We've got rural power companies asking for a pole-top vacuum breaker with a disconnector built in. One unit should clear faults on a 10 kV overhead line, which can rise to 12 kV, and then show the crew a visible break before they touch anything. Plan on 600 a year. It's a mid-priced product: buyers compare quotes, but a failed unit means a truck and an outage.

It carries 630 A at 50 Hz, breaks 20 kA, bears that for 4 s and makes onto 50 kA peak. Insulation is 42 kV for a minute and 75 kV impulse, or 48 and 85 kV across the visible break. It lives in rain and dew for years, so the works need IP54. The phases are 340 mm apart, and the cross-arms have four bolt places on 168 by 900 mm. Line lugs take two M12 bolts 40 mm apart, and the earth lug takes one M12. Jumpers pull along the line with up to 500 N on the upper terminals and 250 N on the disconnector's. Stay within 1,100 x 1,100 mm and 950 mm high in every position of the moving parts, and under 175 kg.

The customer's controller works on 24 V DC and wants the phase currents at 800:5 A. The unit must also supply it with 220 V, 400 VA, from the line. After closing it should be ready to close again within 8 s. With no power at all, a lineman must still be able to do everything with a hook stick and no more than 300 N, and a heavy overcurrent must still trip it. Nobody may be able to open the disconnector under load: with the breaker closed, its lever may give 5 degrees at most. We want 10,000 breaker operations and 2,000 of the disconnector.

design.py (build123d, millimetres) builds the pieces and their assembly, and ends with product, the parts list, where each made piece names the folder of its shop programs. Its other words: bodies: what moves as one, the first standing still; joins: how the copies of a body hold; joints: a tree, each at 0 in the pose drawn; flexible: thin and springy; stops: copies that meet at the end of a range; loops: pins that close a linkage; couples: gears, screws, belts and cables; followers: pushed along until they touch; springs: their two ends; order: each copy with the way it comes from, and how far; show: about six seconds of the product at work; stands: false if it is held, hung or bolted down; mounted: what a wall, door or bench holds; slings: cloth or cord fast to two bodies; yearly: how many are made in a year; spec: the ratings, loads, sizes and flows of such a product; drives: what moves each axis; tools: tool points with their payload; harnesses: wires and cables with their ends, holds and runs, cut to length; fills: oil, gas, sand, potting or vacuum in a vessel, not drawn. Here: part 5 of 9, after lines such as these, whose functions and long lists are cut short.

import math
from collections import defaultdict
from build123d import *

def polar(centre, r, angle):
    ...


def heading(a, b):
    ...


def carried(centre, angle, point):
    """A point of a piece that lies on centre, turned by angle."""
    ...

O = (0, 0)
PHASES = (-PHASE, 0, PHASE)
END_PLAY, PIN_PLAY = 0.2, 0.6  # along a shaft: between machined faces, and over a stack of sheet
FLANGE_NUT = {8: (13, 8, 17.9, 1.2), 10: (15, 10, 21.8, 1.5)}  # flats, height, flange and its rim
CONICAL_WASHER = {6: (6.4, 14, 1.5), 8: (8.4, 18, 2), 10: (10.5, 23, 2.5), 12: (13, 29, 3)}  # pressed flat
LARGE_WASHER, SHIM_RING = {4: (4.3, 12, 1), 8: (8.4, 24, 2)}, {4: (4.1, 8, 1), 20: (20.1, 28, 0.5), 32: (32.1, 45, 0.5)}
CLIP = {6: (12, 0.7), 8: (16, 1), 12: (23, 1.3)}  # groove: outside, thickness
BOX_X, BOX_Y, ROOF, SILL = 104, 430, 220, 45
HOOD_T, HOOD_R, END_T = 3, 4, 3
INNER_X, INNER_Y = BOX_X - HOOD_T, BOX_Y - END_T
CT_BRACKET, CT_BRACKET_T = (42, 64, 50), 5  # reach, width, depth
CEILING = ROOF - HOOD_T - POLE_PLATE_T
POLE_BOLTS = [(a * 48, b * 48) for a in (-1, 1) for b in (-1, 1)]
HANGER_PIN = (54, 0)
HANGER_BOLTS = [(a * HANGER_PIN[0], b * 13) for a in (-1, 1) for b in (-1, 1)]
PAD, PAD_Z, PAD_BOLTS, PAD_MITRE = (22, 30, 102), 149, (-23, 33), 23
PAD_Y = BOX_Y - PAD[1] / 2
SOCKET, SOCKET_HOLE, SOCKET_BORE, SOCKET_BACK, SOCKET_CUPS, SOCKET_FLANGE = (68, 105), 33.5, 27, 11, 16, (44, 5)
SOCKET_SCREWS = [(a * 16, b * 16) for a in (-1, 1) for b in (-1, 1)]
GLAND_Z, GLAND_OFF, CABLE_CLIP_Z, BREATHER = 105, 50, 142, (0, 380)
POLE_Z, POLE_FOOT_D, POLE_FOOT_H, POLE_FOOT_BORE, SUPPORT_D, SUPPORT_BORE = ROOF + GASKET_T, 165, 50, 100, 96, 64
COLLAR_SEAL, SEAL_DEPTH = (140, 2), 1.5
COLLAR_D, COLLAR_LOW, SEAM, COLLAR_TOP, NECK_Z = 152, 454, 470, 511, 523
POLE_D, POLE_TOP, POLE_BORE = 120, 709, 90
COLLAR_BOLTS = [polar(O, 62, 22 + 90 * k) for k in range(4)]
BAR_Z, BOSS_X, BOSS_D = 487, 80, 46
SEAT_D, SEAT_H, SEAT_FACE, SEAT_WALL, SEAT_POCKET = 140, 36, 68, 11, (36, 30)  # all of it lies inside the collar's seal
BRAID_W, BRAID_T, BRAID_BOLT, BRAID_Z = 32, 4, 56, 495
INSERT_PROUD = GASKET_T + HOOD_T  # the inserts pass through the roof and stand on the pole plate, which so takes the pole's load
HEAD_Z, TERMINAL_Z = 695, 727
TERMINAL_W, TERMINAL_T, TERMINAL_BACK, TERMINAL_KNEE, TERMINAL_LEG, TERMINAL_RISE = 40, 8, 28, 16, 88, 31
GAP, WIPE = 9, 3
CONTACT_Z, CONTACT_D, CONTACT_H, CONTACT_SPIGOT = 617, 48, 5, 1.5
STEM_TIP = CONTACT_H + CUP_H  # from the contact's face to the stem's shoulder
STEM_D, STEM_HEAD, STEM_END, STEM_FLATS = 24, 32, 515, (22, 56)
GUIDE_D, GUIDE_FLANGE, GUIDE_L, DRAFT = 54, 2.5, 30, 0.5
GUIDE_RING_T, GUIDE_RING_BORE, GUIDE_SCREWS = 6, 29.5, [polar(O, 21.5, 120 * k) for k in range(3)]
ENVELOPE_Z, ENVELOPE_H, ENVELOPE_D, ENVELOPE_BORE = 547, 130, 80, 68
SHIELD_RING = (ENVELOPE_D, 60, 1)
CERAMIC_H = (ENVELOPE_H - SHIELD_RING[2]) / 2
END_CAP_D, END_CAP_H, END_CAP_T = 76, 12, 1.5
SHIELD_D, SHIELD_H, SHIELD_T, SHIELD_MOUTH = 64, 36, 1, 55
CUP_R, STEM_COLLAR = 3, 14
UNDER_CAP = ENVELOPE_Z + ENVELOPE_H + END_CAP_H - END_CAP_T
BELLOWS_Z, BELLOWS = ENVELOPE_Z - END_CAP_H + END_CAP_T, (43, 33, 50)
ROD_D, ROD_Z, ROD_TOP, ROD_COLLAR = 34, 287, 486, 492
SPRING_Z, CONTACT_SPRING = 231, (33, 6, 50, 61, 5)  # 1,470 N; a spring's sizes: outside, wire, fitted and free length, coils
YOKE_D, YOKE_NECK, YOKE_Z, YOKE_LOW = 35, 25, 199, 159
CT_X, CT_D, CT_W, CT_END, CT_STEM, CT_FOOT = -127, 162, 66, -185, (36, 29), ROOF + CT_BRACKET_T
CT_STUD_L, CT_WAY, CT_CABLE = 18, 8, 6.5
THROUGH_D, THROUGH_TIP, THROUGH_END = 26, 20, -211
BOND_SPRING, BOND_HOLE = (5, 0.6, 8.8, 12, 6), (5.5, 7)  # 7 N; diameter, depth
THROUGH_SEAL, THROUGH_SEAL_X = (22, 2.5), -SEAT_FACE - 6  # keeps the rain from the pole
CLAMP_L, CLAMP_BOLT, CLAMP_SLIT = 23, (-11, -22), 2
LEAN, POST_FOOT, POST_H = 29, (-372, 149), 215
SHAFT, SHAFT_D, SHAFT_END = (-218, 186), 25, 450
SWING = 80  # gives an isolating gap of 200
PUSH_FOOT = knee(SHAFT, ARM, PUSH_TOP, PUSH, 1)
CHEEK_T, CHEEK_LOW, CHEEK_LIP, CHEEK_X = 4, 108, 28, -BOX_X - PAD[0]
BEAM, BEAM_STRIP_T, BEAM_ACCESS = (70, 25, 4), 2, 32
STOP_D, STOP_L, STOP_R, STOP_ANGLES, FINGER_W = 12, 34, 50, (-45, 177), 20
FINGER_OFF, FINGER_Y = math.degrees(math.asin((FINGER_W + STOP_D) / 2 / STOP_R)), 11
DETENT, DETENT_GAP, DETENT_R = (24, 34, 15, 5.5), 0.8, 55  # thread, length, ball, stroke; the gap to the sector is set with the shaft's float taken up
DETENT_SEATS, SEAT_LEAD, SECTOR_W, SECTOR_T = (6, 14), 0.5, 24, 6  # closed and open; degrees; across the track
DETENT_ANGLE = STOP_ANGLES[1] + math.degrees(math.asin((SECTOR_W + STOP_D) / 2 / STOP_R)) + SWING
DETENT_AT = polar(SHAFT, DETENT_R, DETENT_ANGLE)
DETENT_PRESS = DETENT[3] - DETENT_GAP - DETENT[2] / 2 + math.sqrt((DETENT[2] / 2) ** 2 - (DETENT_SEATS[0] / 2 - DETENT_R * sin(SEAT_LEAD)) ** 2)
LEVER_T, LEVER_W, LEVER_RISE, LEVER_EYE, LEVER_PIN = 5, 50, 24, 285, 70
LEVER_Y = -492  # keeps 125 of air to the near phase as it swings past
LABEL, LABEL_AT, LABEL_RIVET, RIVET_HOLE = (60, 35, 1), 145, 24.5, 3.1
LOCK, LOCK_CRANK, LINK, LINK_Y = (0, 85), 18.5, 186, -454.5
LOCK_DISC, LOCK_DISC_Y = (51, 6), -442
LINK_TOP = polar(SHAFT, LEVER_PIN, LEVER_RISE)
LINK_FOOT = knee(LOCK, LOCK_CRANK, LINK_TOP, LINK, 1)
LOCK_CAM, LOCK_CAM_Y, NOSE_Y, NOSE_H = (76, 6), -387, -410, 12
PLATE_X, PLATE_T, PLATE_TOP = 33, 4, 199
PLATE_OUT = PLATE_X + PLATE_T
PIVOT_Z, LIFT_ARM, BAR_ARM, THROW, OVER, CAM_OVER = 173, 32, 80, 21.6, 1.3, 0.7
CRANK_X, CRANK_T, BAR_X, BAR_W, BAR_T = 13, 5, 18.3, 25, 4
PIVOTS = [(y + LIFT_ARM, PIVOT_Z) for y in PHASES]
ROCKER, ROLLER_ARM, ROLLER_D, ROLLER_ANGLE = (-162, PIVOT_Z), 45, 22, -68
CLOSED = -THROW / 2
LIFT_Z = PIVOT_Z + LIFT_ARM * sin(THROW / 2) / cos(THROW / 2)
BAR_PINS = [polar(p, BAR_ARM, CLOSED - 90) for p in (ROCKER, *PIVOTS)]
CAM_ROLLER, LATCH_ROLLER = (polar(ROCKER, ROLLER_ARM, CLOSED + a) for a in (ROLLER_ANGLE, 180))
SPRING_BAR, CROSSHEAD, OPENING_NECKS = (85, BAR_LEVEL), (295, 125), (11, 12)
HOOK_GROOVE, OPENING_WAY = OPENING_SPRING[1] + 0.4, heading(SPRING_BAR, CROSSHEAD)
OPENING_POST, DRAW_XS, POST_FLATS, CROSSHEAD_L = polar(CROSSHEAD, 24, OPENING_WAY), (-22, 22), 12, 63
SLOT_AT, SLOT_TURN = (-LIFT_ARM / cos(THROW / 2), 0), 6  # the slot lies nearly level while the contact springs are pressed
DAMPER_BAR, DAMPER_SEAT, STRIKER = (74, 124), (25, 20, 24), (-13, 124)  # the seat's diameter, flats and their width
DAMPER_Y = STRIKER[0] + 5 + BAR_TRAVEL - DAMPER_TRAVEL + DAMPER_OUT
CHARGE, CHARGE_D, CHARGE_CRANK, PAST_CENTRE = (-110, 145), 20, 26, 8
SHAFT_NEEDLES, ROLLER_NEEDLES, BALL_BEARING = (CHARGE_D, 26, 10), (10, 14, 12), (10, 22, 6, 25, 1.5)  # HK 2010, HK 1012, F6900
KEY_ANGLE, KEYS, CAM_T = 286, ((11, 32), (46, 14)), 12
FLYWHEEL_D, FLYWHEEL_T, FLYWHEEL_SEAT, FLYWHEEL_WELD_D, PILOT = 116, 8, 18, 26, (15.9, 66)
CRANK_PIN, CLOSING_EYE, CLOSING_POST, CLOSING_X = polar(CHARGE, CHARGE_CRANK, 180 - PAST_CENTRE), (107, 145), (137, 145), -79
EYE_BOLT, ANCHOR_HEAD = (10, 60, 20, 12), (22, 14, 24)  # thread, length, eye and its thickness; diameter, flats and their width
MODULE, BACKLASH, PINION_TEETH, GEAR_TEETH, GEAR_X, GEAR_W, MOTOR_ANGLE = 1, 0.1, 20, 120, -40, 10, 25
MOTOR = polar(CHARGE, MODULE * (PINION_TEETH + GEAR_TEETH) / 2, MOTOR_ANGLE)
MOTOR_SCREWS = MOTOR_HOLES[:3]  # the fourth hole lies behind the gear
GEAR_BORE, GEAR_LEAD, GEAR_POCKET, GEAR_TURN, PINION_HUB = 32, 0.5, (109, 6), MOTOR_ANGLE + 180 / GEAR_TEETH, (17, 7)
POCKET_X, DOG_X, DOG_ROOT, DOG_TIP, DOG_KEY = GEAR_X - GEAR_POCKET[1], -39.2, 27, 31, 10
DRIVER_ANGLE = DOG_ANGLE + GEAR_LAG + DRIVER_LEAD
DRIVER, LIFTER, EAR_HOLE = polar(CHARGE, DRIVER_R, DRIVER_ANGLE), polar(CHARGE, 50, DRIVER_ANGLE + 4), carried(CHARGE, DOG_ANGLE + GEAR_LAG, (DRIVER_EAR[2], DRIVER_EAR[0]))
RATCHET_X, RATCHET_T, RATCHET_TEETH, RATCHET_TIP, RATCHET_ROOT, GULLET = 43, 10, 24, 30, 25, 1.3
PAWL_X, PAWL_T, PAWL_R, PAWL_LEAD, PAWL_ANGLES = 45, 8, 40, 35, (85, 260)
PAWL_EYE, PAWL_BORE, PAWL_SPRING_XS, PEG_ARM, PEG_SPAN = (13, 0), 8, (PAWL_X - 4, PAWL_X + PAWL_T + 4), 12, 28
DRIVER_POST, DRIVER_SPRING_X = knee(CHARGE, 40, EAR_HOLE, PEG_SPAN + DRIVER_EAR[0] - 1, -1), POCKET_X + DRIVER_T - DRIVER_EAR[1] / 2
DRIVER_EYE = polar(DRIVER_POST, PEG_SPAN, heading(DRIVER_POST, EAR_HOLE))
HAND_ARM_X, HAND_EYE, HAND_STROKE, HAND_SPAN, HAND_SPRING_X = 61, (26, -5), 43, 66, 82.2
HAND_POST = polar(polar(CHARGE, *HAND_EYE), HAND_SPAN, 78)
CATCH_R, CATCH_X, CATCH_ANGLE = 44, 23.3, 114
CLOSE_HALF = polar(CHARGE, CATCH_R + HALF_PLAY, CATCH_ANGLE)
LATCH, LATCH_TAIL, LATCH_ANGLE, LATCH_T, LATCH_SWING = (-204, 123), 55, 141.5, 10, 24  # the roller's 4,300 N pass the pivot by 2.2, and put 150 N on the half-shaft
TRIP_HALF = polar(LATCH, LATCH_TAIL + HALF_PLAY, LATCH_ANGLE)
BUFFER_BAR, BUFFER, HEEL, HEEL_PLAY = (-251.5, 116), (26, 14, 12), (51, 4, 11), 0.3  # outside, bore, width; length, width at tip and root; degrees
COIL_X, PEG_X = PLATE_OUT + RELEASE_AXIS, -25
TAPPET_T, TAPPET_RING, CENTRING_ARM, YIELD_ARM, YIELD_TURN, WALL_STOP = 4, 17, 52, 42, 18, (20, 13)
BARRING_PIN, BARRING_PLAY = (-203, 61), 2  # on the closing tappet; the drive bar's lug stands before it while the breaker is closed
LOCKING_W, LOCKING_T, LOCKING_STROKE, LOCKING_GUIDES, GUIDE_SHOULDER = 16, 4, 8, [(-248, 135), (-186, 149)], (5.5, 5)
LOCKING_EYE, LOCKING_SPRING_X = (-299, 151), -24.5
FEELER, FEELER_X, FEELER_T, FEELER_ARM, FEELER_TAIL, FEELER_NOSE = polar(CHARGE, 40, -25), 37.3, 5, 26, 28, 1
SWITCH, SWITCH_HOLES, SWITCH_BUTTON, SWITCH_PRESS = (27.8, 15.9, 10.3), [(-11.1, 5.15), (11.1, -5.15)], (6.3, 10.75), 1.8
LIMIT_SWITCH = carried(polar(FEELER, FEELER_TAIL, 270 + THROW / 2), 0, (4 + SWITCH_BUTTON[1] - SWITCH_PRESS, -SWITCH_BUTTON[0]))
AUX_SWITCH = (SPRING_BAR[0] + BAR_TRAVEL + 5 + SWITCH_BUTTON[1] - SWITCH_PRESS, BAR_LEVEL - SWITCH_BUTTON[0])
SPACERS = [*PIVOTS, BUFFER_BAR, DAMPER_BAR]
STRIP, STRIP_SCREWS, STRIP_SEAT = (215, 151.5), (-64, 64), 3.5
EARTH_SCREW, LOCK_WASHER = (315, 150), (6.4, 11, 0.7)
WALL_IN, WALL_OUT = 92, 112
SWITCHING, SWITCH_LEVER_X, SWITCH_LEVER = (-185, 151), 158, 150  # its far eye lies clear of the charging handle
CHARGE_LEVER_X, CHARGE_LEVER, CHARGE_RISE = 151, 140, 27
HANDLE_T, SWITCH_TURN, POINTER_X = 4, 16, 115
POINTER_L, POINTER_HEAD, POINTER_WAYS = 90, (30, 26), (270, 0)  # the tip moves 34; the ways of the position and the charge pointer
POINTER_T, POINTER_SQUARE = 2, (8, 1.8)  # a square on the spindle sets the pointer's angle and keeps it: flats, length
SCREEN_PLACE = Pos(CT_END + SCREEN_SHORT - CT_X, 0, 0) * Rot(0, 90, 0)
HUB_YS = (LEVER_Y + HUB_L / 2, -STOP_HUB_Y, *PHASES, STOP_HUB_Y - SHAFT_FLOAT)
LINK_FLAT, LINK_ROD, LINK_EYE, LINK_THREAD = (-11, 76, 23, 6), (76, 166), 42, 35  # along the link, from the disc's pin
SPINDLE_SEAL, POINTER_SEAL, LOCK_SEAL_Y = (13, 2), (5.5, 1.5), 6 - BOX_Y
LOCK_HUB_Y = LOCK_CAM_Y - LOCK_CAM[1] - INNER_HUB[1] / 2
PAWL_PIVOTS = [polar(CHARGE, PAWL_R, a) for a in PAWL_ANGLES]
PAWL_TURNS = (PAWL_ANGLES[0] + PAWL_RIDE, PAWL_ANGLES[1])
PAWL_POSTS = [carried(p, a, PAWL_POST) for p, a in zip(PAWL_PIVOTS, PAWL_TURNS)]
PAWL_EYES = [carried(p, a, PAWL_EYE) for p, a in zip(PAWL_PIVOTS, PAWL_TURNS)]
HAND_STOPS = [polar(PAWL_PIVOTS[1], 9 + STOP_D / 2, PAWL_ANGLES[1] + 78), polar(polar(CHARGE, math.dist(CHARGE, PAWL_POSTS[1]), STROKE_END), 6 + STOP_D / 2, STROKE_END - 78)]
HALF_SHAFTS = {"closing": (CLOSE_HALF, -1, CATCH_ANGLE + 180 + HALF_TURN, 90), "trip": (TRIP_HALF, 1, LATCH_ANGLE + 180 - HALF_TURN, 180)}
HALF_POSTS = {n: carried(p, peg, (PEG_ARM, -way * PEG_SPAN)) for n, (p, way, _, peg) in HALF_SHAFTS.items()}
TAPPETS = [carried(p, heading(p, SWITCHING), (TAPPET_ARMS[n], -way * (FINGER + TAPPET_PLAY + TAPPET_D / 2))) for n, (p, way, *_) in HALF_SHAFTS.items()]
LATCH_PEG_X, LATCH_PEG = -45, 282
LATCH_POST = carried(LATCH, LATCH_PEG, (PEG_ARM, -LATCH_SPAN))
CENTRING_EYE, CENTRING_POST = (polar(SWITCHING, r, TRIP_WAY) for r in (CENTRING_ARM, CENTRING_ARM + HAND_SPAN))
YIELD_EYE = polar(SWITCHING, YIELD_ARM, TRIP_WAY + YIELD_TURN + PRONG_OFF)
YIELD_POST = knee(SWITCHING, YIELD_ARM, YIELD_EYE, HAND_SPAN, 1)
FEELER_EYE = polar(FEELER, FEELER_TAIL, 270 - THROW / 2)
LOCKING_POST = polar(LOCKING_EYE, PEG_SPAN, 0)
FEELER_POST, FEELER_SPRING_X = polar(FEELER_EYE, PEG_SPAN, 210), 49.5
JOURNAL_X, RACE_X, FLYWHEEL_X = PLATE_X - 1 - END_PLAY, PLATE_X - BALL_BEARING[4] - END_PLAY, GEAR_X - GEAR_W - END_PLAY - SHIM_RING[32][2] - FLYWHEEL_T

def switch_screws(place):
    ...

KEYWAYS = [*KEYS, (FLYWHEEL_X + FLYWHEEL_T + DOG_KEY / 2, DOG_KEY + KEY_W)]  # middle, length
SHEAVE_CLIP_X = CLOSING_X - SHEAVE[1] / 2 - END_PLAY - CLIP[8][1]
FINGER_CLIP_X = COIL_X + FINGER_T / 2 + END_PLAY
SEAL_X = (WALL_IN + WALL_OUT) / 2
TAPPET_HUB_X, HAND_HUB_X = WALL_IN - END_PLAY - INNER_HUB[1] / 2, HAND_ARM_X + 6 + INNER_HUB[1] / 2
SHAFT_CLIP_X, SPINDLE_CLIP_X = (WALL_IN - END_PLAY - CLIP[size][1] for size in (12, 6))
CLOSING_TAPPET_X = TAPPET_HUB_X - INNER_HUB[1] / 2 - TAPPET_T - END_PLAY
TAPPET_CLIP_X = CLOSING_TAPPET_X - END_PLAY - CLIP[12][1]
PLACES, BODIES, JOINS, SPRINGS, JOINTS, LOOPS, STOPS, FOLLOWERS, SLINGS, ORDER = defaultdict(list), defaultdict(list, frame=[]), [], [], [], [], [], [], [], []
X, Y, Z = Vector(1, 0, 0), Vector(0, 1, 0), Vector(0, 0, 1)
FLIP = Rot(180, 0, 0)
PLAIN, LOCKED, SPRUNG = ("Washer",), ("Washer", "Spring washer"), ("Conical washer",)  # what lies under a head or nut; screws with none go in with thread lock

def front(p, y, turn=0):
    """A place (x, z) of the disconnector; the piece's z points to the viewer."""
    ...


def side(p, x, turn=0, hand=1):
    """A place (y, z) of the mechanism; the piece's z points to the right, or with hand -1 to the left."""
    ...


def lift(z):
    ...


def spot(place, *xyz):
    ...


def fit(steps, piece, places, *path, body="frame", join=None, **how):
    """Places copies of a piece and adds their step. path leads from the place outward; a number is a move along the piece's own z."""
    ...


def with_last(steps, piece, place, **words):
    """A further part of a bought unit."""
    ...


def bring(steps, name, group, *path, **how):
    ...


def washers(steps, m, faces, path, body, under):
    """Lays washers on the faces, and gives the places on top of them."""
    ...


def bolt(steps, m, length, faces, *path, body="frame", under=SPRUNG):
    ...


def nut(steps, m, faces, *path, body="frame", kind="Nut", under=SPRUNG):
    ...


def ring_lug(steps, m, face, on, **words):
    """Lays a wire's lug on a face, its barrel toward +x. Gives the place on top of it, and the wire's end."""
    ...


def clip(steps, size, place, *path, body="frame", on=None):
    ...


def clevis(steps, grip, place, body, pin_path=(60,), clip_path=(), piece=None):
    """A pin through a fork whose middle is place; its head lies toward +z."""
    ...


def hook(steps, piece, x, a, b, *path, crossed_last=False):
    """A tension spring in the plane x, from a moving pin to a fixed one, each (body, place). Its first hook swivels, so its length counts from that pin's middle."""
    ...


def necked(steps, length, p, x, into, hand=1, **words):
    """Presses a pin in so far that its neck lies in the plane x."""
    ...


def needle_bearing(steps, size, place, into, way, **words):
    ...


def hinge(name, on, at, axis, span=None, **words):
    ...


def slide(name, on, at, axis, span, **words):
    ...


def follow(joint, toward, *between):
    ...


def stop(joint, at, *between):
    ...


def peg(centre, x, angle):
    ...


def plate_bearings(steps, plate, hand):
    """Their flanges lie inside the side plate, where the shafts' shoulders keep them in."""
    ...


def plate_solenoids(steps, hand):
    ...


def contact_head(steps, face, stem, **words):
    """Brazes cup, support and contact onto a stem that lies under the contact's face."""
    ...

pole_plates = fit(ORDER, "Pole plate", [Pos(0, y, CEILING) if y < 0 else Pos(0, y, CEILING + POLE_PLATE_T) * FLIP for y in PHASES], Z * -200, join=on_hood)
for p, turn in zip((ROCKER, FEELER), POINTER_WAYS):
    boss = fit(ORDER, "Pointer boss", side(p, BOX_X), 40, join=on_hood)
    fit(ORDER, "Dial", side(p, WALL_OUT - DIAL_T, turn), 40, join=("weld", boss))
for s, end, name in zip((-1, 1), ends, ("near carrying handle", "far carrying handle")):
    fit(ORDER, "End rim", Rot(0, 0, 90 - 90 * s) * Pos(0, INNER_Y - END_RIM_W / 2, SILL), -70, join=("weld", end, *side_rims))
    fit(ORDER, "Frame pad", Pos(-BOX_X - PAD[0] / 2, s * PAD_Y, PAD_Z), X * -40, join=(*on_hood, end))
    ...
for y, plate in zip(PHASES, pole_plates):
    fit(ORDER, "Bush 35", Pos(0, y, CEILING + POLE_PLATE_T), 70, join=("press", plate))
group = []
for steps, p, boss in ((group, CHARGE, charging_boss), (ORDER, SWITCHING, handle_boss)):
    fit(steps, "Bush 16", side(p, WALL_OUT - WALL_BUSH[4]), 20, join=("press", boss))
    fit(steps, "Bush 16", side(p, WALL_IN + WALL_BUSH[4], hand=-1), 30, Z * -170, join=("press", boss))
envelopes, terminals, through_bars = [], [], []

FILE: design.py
for phase, y, colour in zip("ABC", PHASES, ("Yellow", "Green", "Red")):
    def at(z):
        return Pos(0, y, z)

    moving, yoke_body = f"contact {phase}", f"yoke {phase}"
    bottle = []  # stacked in a graphite jig, which centres stems, caps, ring and ceramics from outside, then brazed in a vacuum furnace
    guide_place = at(ENVELOPE_Z - END_CAP_H - GUIDE_RING_T)
    guide_ring = fit(bottle, "Guide ring", guide_place)
    lower_cap = fit(bottle, "End cap", at(ENVELOPE_Z - END_CAP_H), 20, join=("braze", guide_ring))
    bellows = fit(bottle, "Bellows", at(BELLOWS_Z), 60, join=("braze", lower_cap))
    hat = fit(bottle, "Bellows shield", at(BELLOWS_Z + BELLOWS[2] + SHIELD_T) * FLIP, Z * 40, body=moving)
    stem = fit(bottle, "Moving stem", at(STEM_END), 100, body=moving, join=("braze", hat))
    lower_contact = contact_head(bottle, at(CONTACT_Z), stem, body=moving)
    envelopes.append(fit(bottle, "Envelope", at(ENVELOPE_Z), 100, join=("braze", lower_cap)))
    group = []
    shield_ring = fit(group, "Shield ring", at(ENVELOPE_Z + CERAMIC_H), join=("braze", envelopes[-1]))
    for turn in (Rot(0, 0, 0), FLIP):  # laser-welded by their rims
        fit(group, "Arc shield", at(ENVELOPE_Z + ENVELOPE_H / 2) * turn * lift(-SHIELD_H - SHIELD_RING[2] / 2), -30, join=("weld", shield_ring))
    bring(bottle, f"arc shield {phase}", group, Z * 80)
    upper_ceramic = fit(bottle, "Envelope", at(ENVELOPE_Z + ENVELOPE_H - CERAMIC_H), 60, join=("braze", shield_ring))
    group = []
    fixed = fit(group, "Fixed stem", at(CONTACT_Z + STEM_TIP))
    fit(group, "End shield", at(UNDER_CAP - STEM_COLLAR) * FLIP, 70, join=("braze", fixed))
    upper_contact = contact_head(group, at(CONTACT_Z) * FLIP, fixed)
    bring(bottle, f"fixed contact {phase}", group, Z * 80)
    fit(bottle, "End cap", at(ENVELOPE_Z + ENVELOPE_H + END_CAP_H) * FLIP, Z * 40, join=("braze", fixed, upper_ceramic))
    fit(bottle, "Stem guide", guide_place, -60)
    fit(bottle, "Screw M4x8", [guide_place * Pos(*p, -GUIDE_FLANGE) * FLIP for p in GUIDE_SCREWS], 30)
    fit(bottle, "Cushion", at(ENVELOPE_Z), join=("overmould", envelopes[-1]), in_place="poured")
    SPRINGS.append({"copy": bellows, "from": ["frame", (0, y, BELLOWS_Z)], "to": [moving, (0, y, BELLOWS_Z + BELLOWS[2])]})

    rod = []
    fittings = [fit(rod, piece, at(z), 40, body=moving) for piece, z in (("Rod shank", ROD_Z), ("Rod stud", ROD_TOP))]
    fit(rod, "Insulating rod", at(ROD_Z), X * 60, body=moving, join=("overmould", *fittings))
    clamp_face = at(STEM_END - BRAID_T) * FLIP
    fit(rod, "Nut M12", clamp_face * lift(CONICAL_WASHER[12][2]), -50, body=moving)
    washers(rod, 12, [clamp_face], [-40], moving, SPRUNG)
    spring = fit(rod, "Contact spring", at(SPRING_Z), -160, body=yoke_body)
    yoke = fit(rod, "Yoke", at(LIFT_Z), -110, body=yoke_body)
    wipe_nut = fit(rod, "Flange nut M10", at(YOKE_LOW - WIPE) * FLIP, 40, body=moving)
    fit(rod, "Thin nut M10", at(YOKE_LOW - WIPE - FLANGE_NUT[10][1]) * FLIP, 30, body=moving)
    # On the bench the rod is run into the stem by hand and lined up; its nut then clamps the braid and locks it, against a spanner on the stem's flats
    braid = fit(bottle, "Braid", at(STEM_END), -60)
    bring(bottle, f"drive rod {phase}", rod, Z * -80)
    SPRINGS.append({"copy": spring, "from": [yoke_body, (0, y, SPRING_Z)], "to": [moving, (0, y, SPRING_Z + CONTACT_SPRING[2])]})
    slide(yoke_body, "frame", (0, y, CEILING), Z, [-GAP - WIPE - 0.3, 0.8])
    slide(moving, yoke_body, (0, y, YOKE_Z), Z, [-0.8, WIPE])
    stop(moving, WIPE, wipe_nut, yoke)
    follow(moving, 1, lower_contact, upper_contact)

    support = []
    inserts = fit(support, "Insert", [at(POLE_Z - INSERT_PROUD) * Pos(*p) for p in POLE_BOLTS])
    fit(support, "Lower housing", at(POLE_Z), 40, join=("overmould", *inserts))
    fit(support, "O ring 140", at(SEAM - SEAL_DEPTH / 2), 20)

    pole = []
    seats = [fit(pole, piece, at(z), 40) for piece, z in (("Ring seat", SEAM), ("Top seat", HEAD_Z))]
    fit(pole, "Upper housing", at(SEAM), 280, join=("overmould", *seats))
    group = []
    through_bars.append(fit(group, "Through bar", Pos(-SEAT_FACE, y, BAR_Z) * Rot(0, -90, 0)))
    fit(group, "O ring 22", side((y, BAR_Z), THROUGH_SEAL_X), 30)
    bring(pole, f"through bar {phase}", group, X * -40)
    bolt(pole, 10, 35, [side((y, BAR_Z), SEAT_WALL - SEAT_FACE)], 50, Z * -60)
    bring(pole, f"interrupter {phase}", bottle, Z * -240)
    terminals.append(fit(pole, "Upper terminal", at(TERMINAL_Z), 40))
    bolt(pole, 12, 80, [at(TERMINAL_Z + TERMINAL_T)], 120, under=LOCKED)
    SLINGS.append([braid, "frame", moving])
    bolt(pole, 8, 16, [at(BRAID_Z - BRAID_T) * Pos(0, s * BRAID_BOLT) * FLIP for s in (-1, 1)], 40)
    bring(pole, f"support {phase}", support, Z * -320)
    for p in COLLAR_BOLTS:
        bolt(pole, 8, 35, [at(COLLAR_LOW) * Pos(*p) * FLIP], 38, Vector(*p))
    fit(ORDER, "Pole gasket", at(ROOF), 40)
    bring(ORDER, f"pole {phase}", pole, Z * 120)
    bolt(ORDER, 10, 25, [at(CEILING) * Pos(*p) * FLIP for p in POLE_BOLTS], 240, under=LOCKED)
    fit(ORDER, f"{colour} cap", at(POLE_TOP), 80, join=("snap", terminals[-1]))

# Current transformers
hinge_blocks, ct_windings, ct_bodies, cable_bushes = [], [], [], []
for phase, y, through_bar in zip("ABC", PHASES, through_bars):
    group, axis = [], Pos(CT_X, y, BAR_Z)
    core = fit(group, "CT core", axis * Rot(0, 90, 0))
    ct_windings.append(fit(group, "CT winding", axis * Rot(0, 90, 0), join=("glue", core), in_place="wound"))
    stud = fit(group, "CT stud", Pos(CT_X, y, CT_FOOT), -40)
    screen = fit(group, "CT screen", axis * SCREEN_PLACE, 100)
    ct_bodies.append(fit(group, "CT body", axis, join=("overmould", ct_windings[-1], stud, screen), in_place="poured"))
    cable_bushes.append(fit(group, "Cable bush", Pos(CT_X, y, CT_FOOT - CT_STUD_L) * FLIP, 30, join=("press", stud)))
    fit(ORDER, "Bond spring", axis * Rot(-90, 0, 0) * lift(THROUGH_D / 2 - BOND_HOLE[1]), 20)
    bring(ORDER, f"current transformer {phase}", group, X * -150)
    fit(ORDER, "Thin nut M16", Pos(CT_X, y, CT_FOOT - CT_BRACKET_T) * Rot(0, 0, 30) * FLIP, 20, X * -50)
    hinge_blocks.append(fit(ORDER, "Hinge block", Pos(CT_END, y, BAR_Z), X * -50, join=("clamp", through_bar)))
    clamp = front((CT_END + CLAMP_BOLT[0], BAR_Z + CLAMP_BOLT[1]), y)
    bolt(ORDER, 8, 35, [clamp * lift(10)], 60)
    nut(ORDER, 8, [clamp * FLIP * lift(10)], 40)

# Spring mechanism, built up on its left plate
mech, plungers, solenoids, coil_places = [], {}, {}, {}
left = fit(mech, "Left plate", side(O, -PLATE_X))
plate_bearings(mech, left, -1)
plate_solenoids(mech, -1)
locking_bar = fit(mech, "Locking bar", side(O, (GUIDE_SHOULDER[1] - LOCKING_T) / 2 - PLATE_X), 30, body="locking bar")
guide_screws = fit(mech, "Shoulder screw", [side(p, -PLATE_X) for p in LOCKING_GUIDES], 30)
necked(mech, 10, LOCKING_EYE, LOCKING_SPRING_X, locking_bar, body="locking bar")
necked(mech, 14, LOCKING_POST, LOCKING_SPRING_X, left)
hook(mech, "Return spring", LOCKING_SPRING_X, ("locking bar", LOCKING_EYE), ("frame", LOCKING_POST), X * 30)
locking_arm = fit(mech, "Locking arm", side(CLOSE_HALF, -RACE_X), 30, body="closing half-shaft")
fit(mech, "Spacer bar", [side(p, 0) for p in PIVOTS], 30)
buffer_bar = fit(mech, "Buffer bar", side(BUFFER_BAR, 0), 30)
buffer = fit(mech, "Buffer ring", side(BUFFER_BAR, -BUFFER[2] / 2), 60, join=("snap", buffer_bar))
drawn = []
fit(drawn, "Spring post", side(OPENING_POST, 0, OPENING_WAY + 90))
fit(drawn, "Cap screw M6x60", [side(OPENING_POST, x, OPENING_WAY) * Rot(0, 90, 0) * lift(POST_FLATS / 2) for x in DRAW_XS], 70)
fit(drawn, "Thin nut M6", [side(OPENING_POST, x, OPENING_WAY) * Rot(0, -90, 0) * lift(POST_FLATS / 2) for x in DRAW_XS], 60)
bring(mech, "spring post", drawn, X * 100)
for phase, pivot in zip("ABC", PIVOTS):
    group, name = [], f"crank {phase}"
    hub = fit(group, "Crank hub", side(pivot, 0), body=name)
    for x, way in ((CRANK_X, 30), (-CRANK_X - CRANK_T, -30)):
        fit(group, "Crank plate", side(pivot, x, CLOSED), way, body=name, join=("weld", hub))
    fit(group, "Long bush 16", [side(pivot, s * JOURNAL_X, hand=s) for s in (-1, 1)], 30, body=name, join=("press", hub))
    bring(mech, name, group, X * 80)
    hinge(name, "frame", (0, *pivot), X, [-OVER, THROW])
fit(mech, "Damper bar", side(DAMPER_BAR, 0, 90), 30)
bolt(mech, 8, 16, [side(p, -PLATE_OUT, hand=-1) for p in SPACERS], 50)
group = []
rocker_shaft = fit(group, "Rocker shaft", side(ROCKER, 0), body="breaker")
for x, way in ((CRANK_X, 40), (-CRANK_X - CRANK_T, -40)):
    fit(group, "Rocker plate", side(ROCKER, x, CLOSED), way, body="breaker", join=("weld", rocker_shaft))
rollers = []
for name, p, way in (("cam roller", CAM_ROLLER, 40), ("latch roller", LATCH_ROLLER, -40)):
    roller = []
    rollers.append(fit(roller, "Roller", side(p, 0), body=name))
    for s in (-1, 1):
        needle_bearing(roller, 10, side(p, s * (END_PLAY + ROLLER_NEEDLES[2] / 2), hand=s), rollers[-1], 20, body=name)
    bring(group, name, roller, Y * way)
    clevis(group, 2 * (CRANK_X + CRANK_T), side(p, 0), "breaker", piece="Roller pin")
    hinge(name, "breaker", (0, *p), X)
bring(mech, "rocker", group, X * 80)
group = []
latch_shaft = fit(group, "Latch shaft", side(LATCH, 0), body="trip latch")
latch = fit(group, "Trip latch", side(LATCH, 0), 60, body="trip latch", join=("press", latch_shaft))
bring(mech, "latch", group, X * 100, turn={"at": (0, *LATCH), "axis": X, "angle": LATCH_SWING})
group, keyed = [], {"body": "closing stroke"}
charging_shaft = fit(group, "Charging shaft", side(CHARGE, 0, KEY_ANGLE), **keyed)
spring_crank = fit(group, "Spring crank", side(CHARGE, FLYWHEEL_X, KEY_ANGLE), -30, join=("weld", charging_shaft), **keyed)
crank_pin = fit(group, "Crank pin", side(CRANK_PIN, 0), -30, join=("weld", spring_crank), **keyed)  # the three are hardened and ground as one
sheave = []
needle_bearing(sheave, 10, side(CRANK_PIN, CLOSING_X), fit(sheave, "Spring sheave", side(CRANK_PIN, CLOSING_X), body="sheave"), 20, body="sheave")
bring(group, "sheave", sheave, X * -30)
clip(group, 8, side(CRANK_PIN, SHEAVE_CLIP_X), on=crank_pin, **keyed)
radial = Vector(0, *polar(O, 12, KEY_ANGLE))
fit(group, f"Key {DOG_KEY}", side(CHARGE, KEYWAYS[-1][0], KEY_ANGLE), radial, **keyed)
wheel, geared = [], {"body": "charging"}
gear = fit(wheel, "Gear", side(CHARGE, GEAR_X - GEAR_W, GEAR_TURN), **geared)
driving_pawl = fit(wheel, "Driving pawl", side(DRIVER, POCKET_X, DRIVER_ANGLE), 20, body="driving pawl")
fit(wheel, "Driver stud", side(DRIVER, POCKET_X), 20, join=("stake", gear), **geared)
necked(wheel, 10, DRIVER_POST, DRIVER_SPRING_X, gear, **geared)
dog = fit(wheel, "Dog wheel", side(CHARGE, DOG_X, KEY_ANGLE), 30, **keyed)
fit(wheel, "Shim ring M32", side(CHARGE, FLYWHEEL_X + FLYWHEEL_T), -20, **keyed)
hook(wheel, "Release spring", DRIVER_SPRING_X, ("driving pawl", DRIVER_EYE), ("charging", DRIVER_POST), X * 30)
bring(group, "gear", wheel, X * 130)
fit(group, "Shim ring M20", side(CHARGE, DOG_X), 120, **keyed)
lifter = fit(mech, "Grooved pin 6x12", side(LIFTER, -PLATE_X, hand=-1), 20, join=("press", left))
bring(mech, "crankshaft", group, X * -120)
fit(mech, "Cam sleeve", side(CHARGE, 0), 110, **keyed)
fit(mech, f"Key {KEYS[0][1]}", side(CHARGE, KEYS[0][0], KEY_ANGLE), radial, X * 80, **keyed)
cam = fit(mech, "Cam", side(CHARGE, 0, KEY_ANGLE), 80, **keyed)
catch = fit(mech, "Closing catch", side(CHARGE, CATCH_X, KEY_ANGLE), 70, **keyed)
half_shafts = {}
for n, (p, _, flat, angle) in HALF_SHAFTS.items():
    group, name = [], f"{n} half-shaft"
    half_shafts[n] = fit(group, f"{n.capitalize()} half shaft", side(p, 0, flat), body=name)
    fit(group, "Necked pin 4x20", peg(p, PEG_X, angle), 15, body=name, join=("press", half_shafts[n]))
    bring(mech, name, group, X * 110)
    necked(mech, 14, HALF_POSTS[n], PEG_X, left)
    hook(mech, "Trip spring" if n == "trip" else "Release spring", PEG_X, (name, polar(p, PEG_ARM, angle)), ("frame", HALF_POSTS[n]), X * 80)
fit(mech, "Drive bar", side(BAR_PINS[0], -BAR_X - BAR_T), Z * -60, body="drive bar")
spring_bar = fit(mech, "Spring bar", side(SPRING_BAR, 0), 100, body="drive bar")
drive_bar = fit(mech, "Drive bar", side(BAR_PINS[0], BAR_X), 100, body="drive bar")
for p in BAR_PINS:
    clevis(mech, 2 * (BAR_X + BAR_T), side(p, 0, 90), "drive bar", (90,), (Z * -30,))
striker = clevis(mech, 2 * (BAR_X + BAR_T), side(STRIKER, 0, 90), "drive bar", (90,), (Z * -60,))
group = []
right = fit(group, "Right plate", side(O, PLATE_X))
hand_stops = fit(group, "Stop pin", [side(p, PLATE_X) for p in HAND_STOPS], 40, join=("weld", right))
stud = fit(group, "Pawl stud", side(PAWL_PIVOTS[0], PLATE_OUT), 60, join=("weld", right))
plate_bearings(group, right, 1)
for length, p, x in ((14, PAWL_POSTS[0], PAWL_SPRING_XS[0]), (20, FEELER_POST, FEELER_SPRING_X)):
    necked(group, length, p, x, right)
plate_solenoids(group, 1)
bring(mech, "right plate", group, X * 60)
fit(mech, "Spring anchor", side(CLOSING_POST, 0, 90), -120)
bolt(mech, 8, 16, [side(p, PLATE_OUT) for p in (*SPACERS, CLOSING_POST)], 70)

motor_place = side(MOTOR, -PLATE_X, MOTOR_ANGLE, -1)
gearbox = fit(mech, "Motor gearbox", motor_place, X * 150)
motor = with_last(mech, "Motor", motor_place)
motor_shaft = with_last(mech, "Motor shaft", motor_place, body="pinion")
fit(mech, "Screw M4x10", [side(carried(MOTOR, MOTOR_ANGLE, s), -PLATE_OUT, hand=-1) for s in MOTOR_SCREWS], 70)
pinion_place = side(MOTOR, GEAR_X - GEAR_W, MOTOR_ANGLE)
pinion = fit(mech, "Pinion", pinion_place, -60, body="pinion")
fit(mech, "Set screw M4x5", pinion_place * Pos(8, 0, -PINION_HUB[1] / 2) * Rot(0, 90, 0), 15, body="pinion")
fit(mech, f"Key {KEYS[1][1]}", side(CHARGE, KEYS[1][0], KEY_ANGLE), radial, X * 50, **keyed)
snail = fit(mech, "Switch cam", side(CHARGE, RATCHET_X - 4, KEY_ANGLE), 60, **keyed)
ratchet = fit(mech, "Ratchet wheel", side(CHARGE, RATCHET_X, KEY_ANGLE), 60, **keyed)
fit(mech, "Circlip 20", side(CHARGE, RATCHET_X + RATCHET_T), 50, join=("snap", charging_shaft), **keyed)
group = []
holding_pawl = fit(group, "Pawl", side(PAWL_PIVOTS[0], PAWL_X, PAWL_TURNS[0]), body="holding pawl")
necked(group, 14, PAWL_EYES[0], PAWL_SPRING_XS[0], holding_pawl, -1, body="holding pawl")
bring(mech, "holding pawl", group, X * 60)
clip(mech, 6, side(PAWL_PIVOTS[0], PAWL_X + PAWL_T + END_PLAY, -90), on=stud)
hook(mech, "Return spring", PAWL_SPRING_XS[0], ("holding pawl", PAWL_EYES[0]), ("frame", PAWL_POSTS[0]), X * 50)
release_levers = {}
for n, (p, *_) in HALF_SHAFTS.items():
    release_levers[n] = fit(mech, f"{n.capitalize()} lever", side(p, COIL_X), 40, body=f"{n} half-shaft")
    clip(mech, 8, side(p, FINGER_CLIP_X, heading(SWITCHING, p)), X * 40, body=f"{n} half-shaft", on=half_shafts[n])
left_lever = fit(mech, "Release lever", side(TRIP_HALF, -COIL_X), -40, body="release lever")
clip(mech, 8, side(TRIP_HALF, -FINGER_CLIP_X - CLIP[8][1], 135), X * -40, body="trip half-shaft", on=half_shafts["trip"])
fit(mech, "Necked pin 4x20", peg(LATCH, LATCH_PEG_X, LATCH_PEG), 60, body="trip latch", join=("press", latch_shaft))
necked(mech, 14, LATCH_POST, LATCH_PEG_X, left, -1)
hook(mech, "Latch spring", LATCH_PEG_X, ("trip latch", polar(LATCH, PEG_ARM, LATCH_PEG)), ("frame", LATCH_POST), X * -60)
switches, buttons, switch_places = {}, {}, {}
for name, p, hand in (("limit switch", LIMIT_SWITCH, 1), ("coil switch", AUX_SWITCH, 1), ("status switch", AUX_SWITCH, -1)):
    place = switch_places[name] = side(p, hand * (PLATE_OUT + SWITCH[2] / 2) - SWITCH[2] / 2, 90)
    switches[name] = fit(mech, "Switch", place, X * hand * 60)
    buttons[name] = with_last(mech, "Switch button", place, body=name)
    fit(mech, "Screw M3x14", [side(s, hand * (PLATE_OUT + SWITCH[2]), hand=hand) for s in switch_screws(p)], 60)
    slide(name, "frame", spot(place, *SWITCH_BUTTON, SWITCH[2] / 2), Y, [0, SWITCH_PRESS + 0.7])
strips = {}
for hand in (1, -1):
    place = side(STRIP, hand * PLATE_OUT, hand=hand)
    fit(mech, "Terminal strip", place, 15, Y * 15, 45)
    strips[hand] = with_last(mech, "Terminal clamps", place)
    with_last(mech, "Terminal buttons", place)
    fit(mech, "Screw M3x8", [place * Pos(y, 0, STRIP_SEAT) for y in STRIP_SCREWS], 60)
earths = {}
for hand, plate, turn in ((1, right, 0), (-1, left, -90)):
    fit(mech, "Lock washer M6", side(EARTH_SCREW, hand * PLATE_OUT, hand=hand), 40)
    seat, earths[hand] = ring_lug(mech, 6, side(EARTH_SCREW, hand * (PLATE_OUT + LOCK_WASHER[2]), turn, hand), plate)
    fit(mech, "Earth screw", seat, 40)
    nut(mech, 6, [side(EARTH_SCREW, hand * PLATE_X, hand=-hand)], 25, Z * 80, under=())
damper_place = front((0, STRIKER[1]), DAMPER_Y)
fit(mech, "Damper", damper_place, -100, Z * -80)
damper_rod = with_last(mech, "Damper rod", damper_place, body="damper")
fit(mech, "Damper nut", front((0, STRIKER[1]), DAMPER_BAR[0] + DAMPER_SEAT[1] / 2) * FLIP, 20, Z * -80)
fit(mech, "Crosshead", side(CROSSHEAD, 0, OPENING_WAY + 90), Vector(0, *polar(O, -45, OPENING_WAY)), Z * 100)
opening_spring = hook(mech, "Opening spring", 0, ("drive bar", SPRING_BAR), ("frame", CROSSHEAD), Vector(0, *polar(O, 90, OPENING_WAY - 90)))
draw_place = front((CLOSING_X, CLOSING_POST[1]), CLOSING_POST[0])
group = []
fit(group, "Eye bolt", front((CLOSING_X, CLOSING_EYE[1]), CLOSING_EYE[0]) * FLIP)
fit(group, "Thin nut M10", draw_place * lift(ANCHOR_HEAD[1] / 2), -50)
bring(mech, "draw bolt", group, Y * -40, X * -40)
# The slack spring slides onto the sheave from the side, while no wall is in its way; the nut then stretches it
hook(mech, "Closing spring", CLOSING_X, ("sheave", CRANK_PIN), ("frame", CLOSING_EYE), Y * -3, X * -40, crossed_last=True)
nut(mech, 10, [draw_place * FLIP * lift(ANCHOR_HEAD[1] / 2)], 30, X * -40, under=PLAIN)
group = []
lock_hub = fit(group, "Inner hub", front(LOCK, LOCK_HUB_Y), body="interlock")
fit(group, "Interlock cam", front(LOCK, LOCK_CAM_Y), -20, body="interlock", join=("weld", lock_hub))
bring(mech, "interlock cam", group, Y * -40)
bring(ORDER, "mechanism", mech, Z * -10, Y * 5, Z * -210)
for y, plate in zip(PHASES[:2], pole_plates):  # two pins set the mechanism in line with the bosses in the wall
    fit(ORDER, "Spring pin 5x12", Pos(HANGER_PIN[0], y, CEILING + 1), -220, join=("press", plate, right))
bolt(ORDER, 6, 12, [Pos(u, y + v, CEILING - PLATE_T) * FLIP for y in PHASES for u, v in HANGER_BOLTS], 220)
for phase, y, pivot, pin in zip("ABC", PHASES, PIVOTS, BAR_PINS[1:]):
    clevis(ORDER, 2 * (CRANK_X + CRANK_T), side((y, LIFT_Z), 0), f"yoke {phase}", (64, Z * -190), (X * -8, Z * -190))
    LOOPS.append({"between": ["drive bar", f"crank {phase}"], "at": (0, *pin), "axis": X})
    LOOPS.append({"between": [f"crank {phase}", f"yoke {phase}"], "type": "slot", "at": (0, y, LIFT_Z), "axis": X, "along": (0, *polar(O, 1, CLOSED + SLOT_TURN))})
glands = fit(ORDER, "Gland", [side((y + GLAND_OFF, GLAND_Z), -BOX_X, hand=-1) for y in PHASES], 60)
gland_nuts = fit(ORDER, "Gland nut", [side((y + GLAND_OFF, GLAND_Z), -INNER_X) for y in PHASES], 15, Z * -170)
# The socket is soldered to its loom on the bench, goes in with the mechanism, and is screwed to the end plate from outside
group, socket_place = [], front(SOCKET, INNER_Y - SHIM_RING[4][2]) * FLIP
socket = fit(group, "Socket", socket_place)
socket_insert = with_last(group, "Socket insert", socket_place, join=("press", socket))
socket_pins = with_last(group, "Socket pins", socket_place, join=("press", socket_insert))
fit(group, "Socket gasket", socket_place, 40)
fit(group, "Shim ring M4", [socket_place * Pos(*p) for p in SOCKET_SCREWS], 40)
bring(ORDER, "socket", group, Y * -41, Z * -130)
fit(ORDER, "Screw M4x10", [socket_place * Pos(*p, SHIM_RING[4][2] + END_T) for p in SOCKET_SCREWS], 60)
fit(ORDER, "Socket cap", socket_place, 60)

# Handles and pointers go in through the wall
group = []
feeler = fit(group, "Feeler", side(FEELER, FEELER_X), body="feeler")
necked(group, 14, FEELER_EYE, FEELER_SPRING_X, feeler, body="feeler")
bring(ORDER, "feeler", group, Vector(0, 3, -12), X * 32, Z * -150)
for piece, p, turn, name in (("Position pointer", ROCKER, POINTER_WAYS[0] - THROW / 2, "breaker"), ("Charge pointer", FEELER, POINTER_WAYS[1] - THROW / 2, "feeler")):
    group = []
    spindle = fit(group, "Pointer spindle", side(p, 0), body=name)
    fit(group, "O ring 5", side(p, SEAL_X), -80, body=name)
    fit(group, piece, side(p, POINTER_X, turn), 20, body=name)
    fit(group, "Screw M4x8", washers(group, 4, [side(p, POINTER_X + POINTER_T)], [20], name, ["Large washer"]), 20, body=name)
    bring(ORDER, piece.lower(), group, X * 100)
    clip(ORDER, 6, side(p, SPINDLE_CLIP_X, 90), Z * -170, body=name, on=spindle)
hook(ORDER, "Return spring", FEELER_SPRING_X, ("feeler", FEELER_EYE), ("frame", FEELER_POST), Z * -110)
group = []
tappet_hub = fit(group, "Inner hub", side(SWITCHING, TAPPET_HUB_X), body="switching handle")
tappet = fit(group, "Tappet lever", side(SWITCHING, WALL_IN - END_PLAY - TAPPET_T), 20, body="switching handle", join=("weld", tappet_hub))
trip_pin = fit(group, "Grooved pin 6x45", side(TAPPETS[1], WALL_IN - END_PLAY, hand=-1), 20, body="switching handle", join=("press", tappet))
for p in (CENTRING_EYE, YIELD_POST):
    necked(group, 12, p, HAND_SPRING_X, tappet, -1, body="switching handle")
yielding = []
closing_tappet = fit(yielding, "Closing tappet", side(SWITCHING, CLOSING_TAPPET_X), body="closing tappet")
closing_pin = fit(yielding, "Grooved pin 6x30", side(TAPPETS[0], CLOSING_TAPPET_X + TAPPET_T, hand=-1), 20, body="closing tappet", join=("press", closing_tappet))
barring_pin = fit(yielding, "Grooved pin 6x60", side(BARRING_PIN, CLOSING_TAPPET_X + TAPPET_T, hand=-1), 20, body="closing tappet", join=("press", closing_tappet))
necked(yielding, 12, YIELD_EYE, HAND_SPRING_X, closing_tappet, body="closing tappet")
bring(group, "closing tappet", yielding, X * -50)
bring(ORDER, "tappet lever", group, X * -4, Vector(0, -10, -8), Z * -180)
group, by_hand = [], {"body": "charging handle"}
hand_hub = fit(group, "Inner hub", side(CHARGE, HAND_HUB_X), **by_hand)
hand_arm = fit(group, "Hand arm", side(CHARGE, HAND_ARM_X), -20, join=("weld", hand_hub), **by_hand)
stud = fit(group, "Pawl stud", side(PAWL_PIVOTS[1], HAND_ARM_X, hand=-1), 30, join=("weld", hand_arm), **by_hand)
necked(group, 14, PAWL_POSTS[1], PAWL_SPRING_XS[1], hand_arm, -1, **by_hand)
necked(group, 22, polar(CHARGE, *HAND_EYE), HAND_SPRING_X, hand_arm, **by_hand)
pawl = []
hand_pawl = fit(pawl, "Pawl", side(PAWL_PIVOTS[1], PAWL_X, PAWL_TURNS[1]), body="hand pawl")
necked(pawl, 14, PAWL_EYES[1], PAWL_SPRING_XS[1], hand_pawl, body="hand pawl")
bring(group, "hand pawl", pawl, X * -30)
clip(group, 6, side(PAWL_PIVOTS[1], PAWL_X - END_PLAY, 90, -1), on=stud, **by_hand)
hook(group, "Return spring", PAWL_SPRING_XS[1], ("hand pawl", PAWL_EYES[1]), ("charging handle", PAWL_POSTS[1]), Z * -30)
bring(ORDER, "hand arm", group, X * 9, Z * -170)
for kind, p, x, turn, hub, hub_x in (("Charging", CHARGE, CHARGE_LEVER_X, CHARGE_RISE, hand_hub, HAND_HUB_X), ("Switching", SWITCHING, SWITCH_LEVER_X, 0, tappet_hub, TAPPET_HUB_X)):
    group, name = [], f"{kind.lower()} handle"
    spindle = fit(group, f"{kind} spindle", side(p, 0), body=name)
    fit(group, f"{kind} handle", side(p, x, turn), 20, body=name, join=("weld", spindle))
    fit(group, "O ring 13", side(p, SEAL_X), -60, body=name)
    bring(ORDER, name, group, X * 100)
    fit(ORDER, "Spring pin 5x24", Pos(hub_x, *p), -170, body=name, join=("press", hub, spindle))
clip(ORDER, 12, side(CHARGE, SHAFT_CLIP_X, 90), Z * -140, on="Charging spindle-1", **by_hand)
clip(ORDER, 12, side(SWITCHING, TAPPET_CLIP_X, 90), Z * -140, on="Switching spindle-1", body="switching handle")
hook(ORDER, "Handle spring", HAND_SPRING_X, ("charging handle", polar(CHARGE, *HAND_EYE)), ("frame", HAND_POST), Vector(0, -14, -66), Z * -140)

hook(ORDER, "Handle spring", HAND_SPRING_X, ("switching handle", CENTRING_EYE), ("frame", CENTRING_POST), Z * -150)
hook(ORDER, "Handle spring", HAND_SPRING_X, ("closing tappet", YIELD_EYE), ("switching handle", YIELD_POST), Z * -130)

# Disconnector
group = []
beam_place = Pos(POST_FOOT[0], 0, POST_FOOT[1]) * Rot(0, -LEAN, 0)
beam = fit(group, "Post beam", beam_place)
fit(group, "Beam strip", beam_place * lift(-BEAM[1] - BEAM_STRIP_T), -30, join=("weld", beam))
stop_pins, bosses = [], []
for s, name, angle in zip((-1, 1), ("Near cheek", "Far cheek"), STOP_ANGLES):
    face, inward = s * (BOX_Y + CHEEK_T), FLIP if s < 0 else Pos()
    plate = fit(group, name, Pos(0, face), Y * s * 60, join=("weld", beam))
    bosses.append(fit(group, "Shaft boss", front(SHAFT, s * BOX_Y) * inward * FLIP, 50, join=("weld", plate)))
    stop_pins.append(fit(group, "Stop pin", front(polar(SHAFT, STOP_R, angle), face) * inward, -50, join=("weld", plate)))
for s, boss in zip((-1, 1), bosses):  # of bronze, so that shaft and lever are earthed
    fit(group, "Bush 25", front(SHAFT, s * BOX_Y) * (FLIP if s < 0 else Pos()), 50, Z * 80, join=("press", boss))
fit(group, "Thin nut M24", front(DETENT_AT, BOX_Y + CHEEK_T) * FLIP, 30, join=("weld", plate))
bring(ORDER, "frame", group, X * -150)
bolt(ORDER, 10, 25, [side((s * PAD_Y, PAD_Z + z), CHEEK_X - CHEEK_T, hand=-1) for s in (-1, 1) for z in PAD_BOLTS], 30, under=LOCKED)
swung, hubs, fingers = {"body": "disconnector"}, [], []
ARM_ANGLE = heading(SHAFT, PUSH_FOOT)
for k, y in enumerate(HUB_YS[1:]):
    group = []
    hubs.append(fit(group, "Shaft hub", front(SHAFT, y, ARM_ANGLE), **swung))
    if y in PHASES:
        fit(group, "Shaft arm", front(SHAFT, y, ARM_ANGLE), 40, join=("weld", hubs[-1]), **swung)
    else:
        piece, angle = ("Stop finger", STOP_ANGLES[0] - FINGER_OFF) if y < 0 else ("Detent sector", DETENT_ANGLE + SWING / 2)
        fingers.append(fit(group, piece, front(SHAFT, y + math.copysign(FINGER_Y, y), angle), 40, join=("weld", hubs[-1]), **swung))
    bring(ORDER, f"hub {k + 1}", group, Z * -220)
shaft = fit(ORDER, "Disconnector shaft", front(SHAFT, 0, ARM_ANGLE), 930, **swung)
group, link_place = [], front(LINK_FOOT, LINK_Y, heading(LINK_FOOT, LINK_TOP))
lock_shaft = fit(group, "Interlock shaft", front(LOCK, LOCK_CAM_Y), body="interlock")
fit(group, "Interlock disc", front(LOCK, LOCK_DISC_Y, heading(LOCK, LINK_FOOT)), 20, body="interlock", join=("weld", lock_shaft))
fit(group, "O ring 13", front(LOCK, LOCK_SEAL_Y), -60, body="interlock")
link_pin = fit(group, "Link pin", front(LINK_FOOT, LOCK_DISC_Y), 30, body="link")
clip(group, 8, front(LINK_FOOT, LOCK_DISC_Y + END_PLAY, heading(LINK_FOOT, LOCK)) * FLIP, body="link", on=link_pin)
bring(ORDER, "interlock shaft", group, Y * -100)
fit(ORDER, "Spring pin 5x24", Pos(LOCK[0], LOCK_HUB_Y, LOCK[1]), -100, body="interlock", join=("press", lock_hub, lock_shaft))
link = []
flat = fit(link, "Link flat", link_place, body="link")
fit(link, "Link rod", link_place * Rot(0, 90, 0) * lift(LINK_ROD[0]), 30, body="link", join=("weld", flat))
fit(link, "Thin nut M10", link_place * Rot(0, 90, 0) * lift(LINK - LINK_EYE - 5) * Rot(0, 0, 30), 40, body="link")
fit(link, "Link eye", link_place * Pos(LINK, 0), Plane(link_place).x_dir * 40, body="link")
group, lever_place = [], front(SHAFT, LEVER_Y, LEVER_RISE)
lever = fit(group, "Lever", lever_place, **swung)
hubs.insert(0, fit(group, "Shaft hub", front(SHAFT, HUB_YS[0], ARM_ANGLE), -20, join=("weld", lever), **swung))
lever_pin = fit(group, "Lever pin", front(LINK_TOP, LEVER_Y) * FLIP, 50, join=("weld", lever), **swung)
for s, piece in ((-1, "Close label"), (1, "Open label")):
    fit(group, piece, lever_place * Pos(s * LABEL_AT, 0, LEVER_T), 20, **swung)
    fit(group, "Rivet", [lever_place * Pos(s * LABEL_AT + x, 0, LEVER_T + LABEL[2]) for x in (-LABEL_RIVET, LABEL_RIVET)], 20, **swung)
bring(group, "link", link, Y * 60)
clip(group, 8, front(LINK_TOP, LINK_Y + 8 + END_PLAY, -90) * FLIP, on=lever_pin, **swung)
bring(ORDER, "lever", group, Y * -60)
nut(ORDER, 8, [link_place * lift(LINK_FLAT[3] / 2)], 40, body="link")
for y, hub in zip(HUB_YS, hubs):
    fit(ORDER, "Spring pin 8x36", front(SHAFT, y, ARM_ANGLE) * Rot(90, 0, 0), -45, join=("press", hub, shaft), **swung)
detent_place = front(DETENT_AT, HUB_YS[-1] + FINGER_Y + SECTOR_T / 2 + DETENT_GAP)
fit(ORDER, "Detent", detent_place, -40)
detent_ball = with_last(ORDER, "Detent ball", detent_place * lift(-DETENT_PRESS), body="detent")
slide("detent", "frame", detent_place.position, Y, [-DETENT_PRESS, DETENT[3] - DETENT_PRESS])
pads, blades = [], []
